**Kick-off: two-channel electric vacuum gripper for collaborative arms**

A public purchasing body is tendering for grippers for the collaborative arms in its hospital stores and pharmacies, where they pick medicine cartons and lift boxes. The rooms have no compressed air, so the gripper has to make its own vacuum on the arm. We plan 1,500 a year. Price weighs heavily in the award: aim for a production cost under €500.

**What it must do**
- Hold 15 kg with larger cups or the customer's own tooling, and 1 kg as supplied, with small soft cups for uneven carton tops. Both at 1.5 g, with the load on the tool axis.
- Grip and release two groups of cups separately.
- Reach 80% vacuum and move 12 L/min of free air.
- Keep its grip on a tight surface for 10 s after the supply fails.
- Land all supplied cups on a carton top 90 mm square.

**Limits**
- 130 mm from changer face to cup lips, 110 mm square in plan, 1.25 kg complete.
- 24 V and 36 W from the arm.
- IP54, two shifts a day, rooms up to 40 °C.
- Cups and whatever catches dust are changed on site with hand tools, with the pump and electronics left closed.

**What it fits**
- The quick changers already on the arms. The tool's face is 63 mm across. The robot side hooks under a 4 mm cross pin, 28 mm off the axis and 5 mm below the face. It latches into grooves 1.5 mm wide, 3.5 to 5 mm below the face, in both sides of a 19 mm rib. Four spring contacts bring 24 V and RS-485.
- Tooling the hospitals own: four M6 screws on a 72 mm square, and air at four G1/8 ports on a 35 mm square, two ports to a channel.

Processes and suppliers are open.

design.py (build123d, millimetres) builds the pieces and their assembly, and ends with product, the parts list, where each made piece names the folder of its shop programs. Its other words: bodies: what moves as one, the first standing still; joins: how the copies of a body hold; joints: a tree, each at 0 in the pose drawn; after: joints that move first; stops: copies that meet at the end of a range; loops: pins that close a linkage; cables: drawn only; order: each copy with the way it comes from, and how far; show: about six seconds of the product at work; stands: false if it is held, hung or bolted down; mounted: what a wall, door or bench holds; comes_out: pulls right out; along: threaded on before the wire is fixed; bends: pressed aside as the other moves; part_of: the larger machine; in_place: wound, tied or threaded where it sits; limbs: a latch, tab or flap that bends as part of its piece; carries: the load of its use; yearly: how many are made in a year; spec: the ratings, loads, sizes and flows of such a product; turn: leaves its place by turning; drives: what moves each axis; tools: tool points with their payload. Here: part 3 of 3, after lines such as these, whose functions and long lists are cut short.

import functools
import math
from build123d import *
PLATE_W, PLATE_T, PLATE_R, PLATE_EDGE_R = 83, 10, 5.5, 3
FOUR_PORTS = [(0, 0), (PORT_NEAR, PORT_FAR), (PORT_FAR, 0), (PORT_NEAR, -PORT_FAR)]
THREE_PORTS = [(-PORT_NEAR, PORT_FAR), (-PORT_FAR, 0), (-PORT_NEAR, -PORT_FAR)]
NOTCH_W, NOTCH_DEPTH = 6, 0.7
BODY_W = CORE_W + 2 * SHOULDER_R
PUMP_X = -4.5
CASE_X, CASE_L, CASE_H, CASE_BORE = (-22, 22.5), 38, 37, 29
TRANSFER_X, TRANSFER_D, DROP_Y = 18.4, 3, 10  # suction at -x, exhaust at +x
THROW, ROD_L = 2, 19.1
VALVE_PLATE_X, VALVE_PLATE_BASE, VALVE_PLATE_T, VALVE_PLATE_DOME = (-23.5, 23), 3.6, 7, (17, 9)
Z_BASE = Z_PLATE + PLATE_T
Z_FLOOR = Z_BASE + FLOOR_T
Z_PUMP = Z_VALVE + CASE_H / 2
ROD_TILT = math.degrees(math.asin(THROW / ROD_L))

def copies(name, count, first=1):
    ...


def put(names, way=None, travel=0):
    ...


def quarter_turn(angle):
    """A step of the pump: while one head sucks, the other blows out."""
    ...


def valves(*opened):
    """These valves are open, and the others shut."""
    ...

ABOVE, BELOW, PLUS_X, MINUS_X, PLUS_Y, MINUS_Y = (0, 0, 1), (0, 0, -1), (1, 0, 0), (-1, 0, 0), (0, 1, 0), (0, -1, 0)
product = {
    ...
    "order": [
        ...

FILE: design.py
        {"group": "pump", "steps": [
            # The crank is pressed together on the bench, and goes into the case through the diaphragms' bore.
            {"group": "crank", "steps": [
                *[{"group": f"rod {k}", "steps": [put(f"Rod-{k}"), put([f"Bearing inner ring-{k}", f"Bearing outer ring-{k}"], way, 15)]} for k, way in ((1, PLUS_X), (2, MINUS_X))],
                put("Crank-1"),
                *[put(name, MINUS_X, 20) for name in ("@rod 1", "Bearing spacer-1", "@rod 2", "Crank clip-1")]]},
            put("Crankcase-1"),
            put("@crank", PLUS_Y, 45),
            put(["Motor stator-1", "Motor rotor-1"], PLUS_X, 50),
            put(copies("Motor screw", 3), MINUS_X, 50),
            put("Shaft sleeve-1", MINUS_X, 25),
            put(["Tail inner ring-1", "Tail outer ring-1"], MINUS_X, 15),
            put("Shaft clip-1", ABOVE, 25),
            put("Set screw-1", ABOVE, 20),
            *[step for k, way in ((1, PLUS_Y), (2, MINUS_Y)) for step in (
                put(f"Diaphragm-{k}", way, 10),
                *[put(f"{part}-{k}", (0, way[1] * math.cos(math.radians(ROD_TILT)), THROW / ROD_L), 15) for part in ("Clamp disc", "Disc screw")],
                *[put(f"{part}-{k}", way, 10) for part in ("Valve plate", "Flap sheet", "Pump head")],
                put(copies("Head screw", 4, 4 * k - 3), way, 25))]]},
        {"group": "manifold", "steps": [
            put("Manifold-1"),
            put(copies("Manifold dowel", 2), ABOVE, 15),
            put(copies("Check valve", 2) + copies("Valve O-ring", 10), ABOVE, 10),
            put(copies("Sensor barb", 2), ABOVE, 10),
            *[put([f"Solenoid valve-{k}", f"Valve plunger-{k}"], ABOVE, 20) for k in range(1, 5)],
            put(copies("Valve screw", 8), ABOVE, 40),
            put("@pump", ABOVE, 40),
            put(copies("Pump screw", 4), BELOW, 15)]},
        put("Manifold gasket-1", ABOVE, 50),
        put("@manifold", ABOVE, 50),
        put(copies("Manifold screw", 5), ABOVE, 55),
        put(copies("Load post", 4), ABOVE, 40),
        {"group": "bridge", "steps": [
            {"group": "board", "steps": [
                put("Control board-1"),
                put(["Motor socket-1", "Supply socket-1", *copies("Valve socket", 2), *copies("Vacuum sensor", 2)], ABOVE, 10)]},
            put("Bridge-1"),
            put("Dowel-1", ABOVE, 10),
            put("@board", BELOW, 15),
            put(copies("Board screw", 4), BELOW, 20)]},
        put("@bridge", ABOVE, 25),
        put(copies("Post screw", 4), ABOVE, 45),
        # Each tube is led down beside the board onto its barb, then bent over and pushed onto its sensor, which lies open above the rim.
        *[{"put": [tube], "in_place": "threaded"} for tube in copies("Sensor tube", 2)],
        put("Motor plug-1", PLUS_X, 25),
        put(copies("Valve plug", 2), MINUS_X, 25),
        put("Cover gasket-1", ABOVE, 30),
        put("Cover-1", ABOVE, 30),
        put("Seal ring-1", ABOVE, 10),
        put("Supply plug-1", ABOVE, 20),
        {"group": "changer", "steps": [
            put("Changer-1"),
            put("Hinge pin-1", PLUS_Y, 50),
            put("Breather-1", BELOW, 10),
            put("Contact gasket-1", ABOVE, 10),
            put("Contact board-1", ABOVE, 10),
            put(copies("Contact screw", 2), ABOVE, 10)]},
        put("@changer", ABOVE, 15),
        put(copies("Changer bolt", 4), ABOVE, 30),
        {"group": "plate", "steps": [put("Adaptor plate-1"), put(copies("Plate seal", 2), ABOVE, 5)]},
        put("@plate", BELOW, 10),
        put(copies("Plate screw", 4), BELOW, 20),
        *[step for k in range(1, 8) for step in ({"group": f"fitting {k}", "steps": [put(f"Cup fitting-{k}"), put(f"Fitting O-ring-{k}", ABOVE, 8)]}, put(f"@fitting {k}", BELOW, 15))],
        put(copies("Suction cup", 7), BELOW, 10),
    ],
    "show": [
        {"move": valves("valve A", "valve B"), "seconds": 0.2},
        *[quarter_turn(angle) for angle in range(90, 451, 90)],
        {"move": {"pump": 720}, "seconds": 0.4, "steady": True},
        {"move": valves(), "seconds": 0.2},
        {"move": valves("release A", "release B"), "seconds": 0.2},
        {"move": {**valves(), **{f"screw {k}": 20 * 360 for k in range(1, 5)}}, "seconds": 0.7},
        {"move": {"plate.slide": 4}, "seconds": 0.3},
        {"move": {"plate.turn": 90}, "seconds": 0.9},
        {"move": {"plate.slide": 0}, "seconds": 0.3},
        {"move": {f"screw {k}": 0 for k in range(1, 5)}, "seconds": 0.7},
        {"move": {**valves("valve A"), "pump": 1080}, "seconds": 0.5, "steady": True},
        {"move": {**valves("valve B"), "pump": 1440}, "seconds": 0.5, "steady": True},
        {"move": valves("release A"), "seconds": 0.2},
        {"move": valves("release B"), "seconds": 0.2},
    ],
    "carries": [{"on": ["Adaptor plate-1"], "newtons": 221}],  # 15 kg at 1.5 g
    "stands": False,
    "mounted": ["Changer-1"],
    "part_of": "collaborative robot arm",
    "spec": {
        "size": [BODY_W, BODY_W, None],
        "grams": 990,
        "volts": 24, "watts": 36, "ip": 54,
        "mates": [["Adaptor plate-1", "G1/8"], ["Port insert-1", "G1/8"]],
        "flows": [
            # From a cup of each chamber to the inlet of a pump head; the narrowest place is the check valve's slit.
            *[{"of": "air", "bar": -0.8, "in": [*ports[0], 1], "out": [PUMP_X - TRANSFER_X, end * (CASE_L / 2 + VALVE_PLATE_T - 1), Z_PUMP], "bore": 0.6,
               "open": valves("valve A", "valve B"), "shut": valves()} for ports, end in ((FOUR_PORTS, 1), (THREE_PORTS, -1))],
            # Exhaust: from each head's outlet to the silencer, and from there to a notch in the plate's edge.
            *[{"of": "air", "bar": 0.05, "in": [PUMP_X + TRANSFER_X, end * (CASE_L / 2 + VALVE_PLATE_T - 1), Z_PUMP], "out": [0, 0, Z_FLOOR - 1], "bore": 1.5} for end in (1, -1)],
            {"of": "air", "bar": 0.01, "in": [0, 0, Z_BASE + 1], "out": [0, PLATE_W / 2 - 1, Z_BASE - NOTCH_DEPTH / 2], "bore": 0.6},
            # Release: from the silencer to the centre cup.
            {"of": "air", "bar": -0.8, "in": [0, 0, Z_FLOOR - 1], "out": [0, 0, 1], "bore": 0.6, "open": valves("release A", "release B"), "shut": valves()},
        ],
    },
}
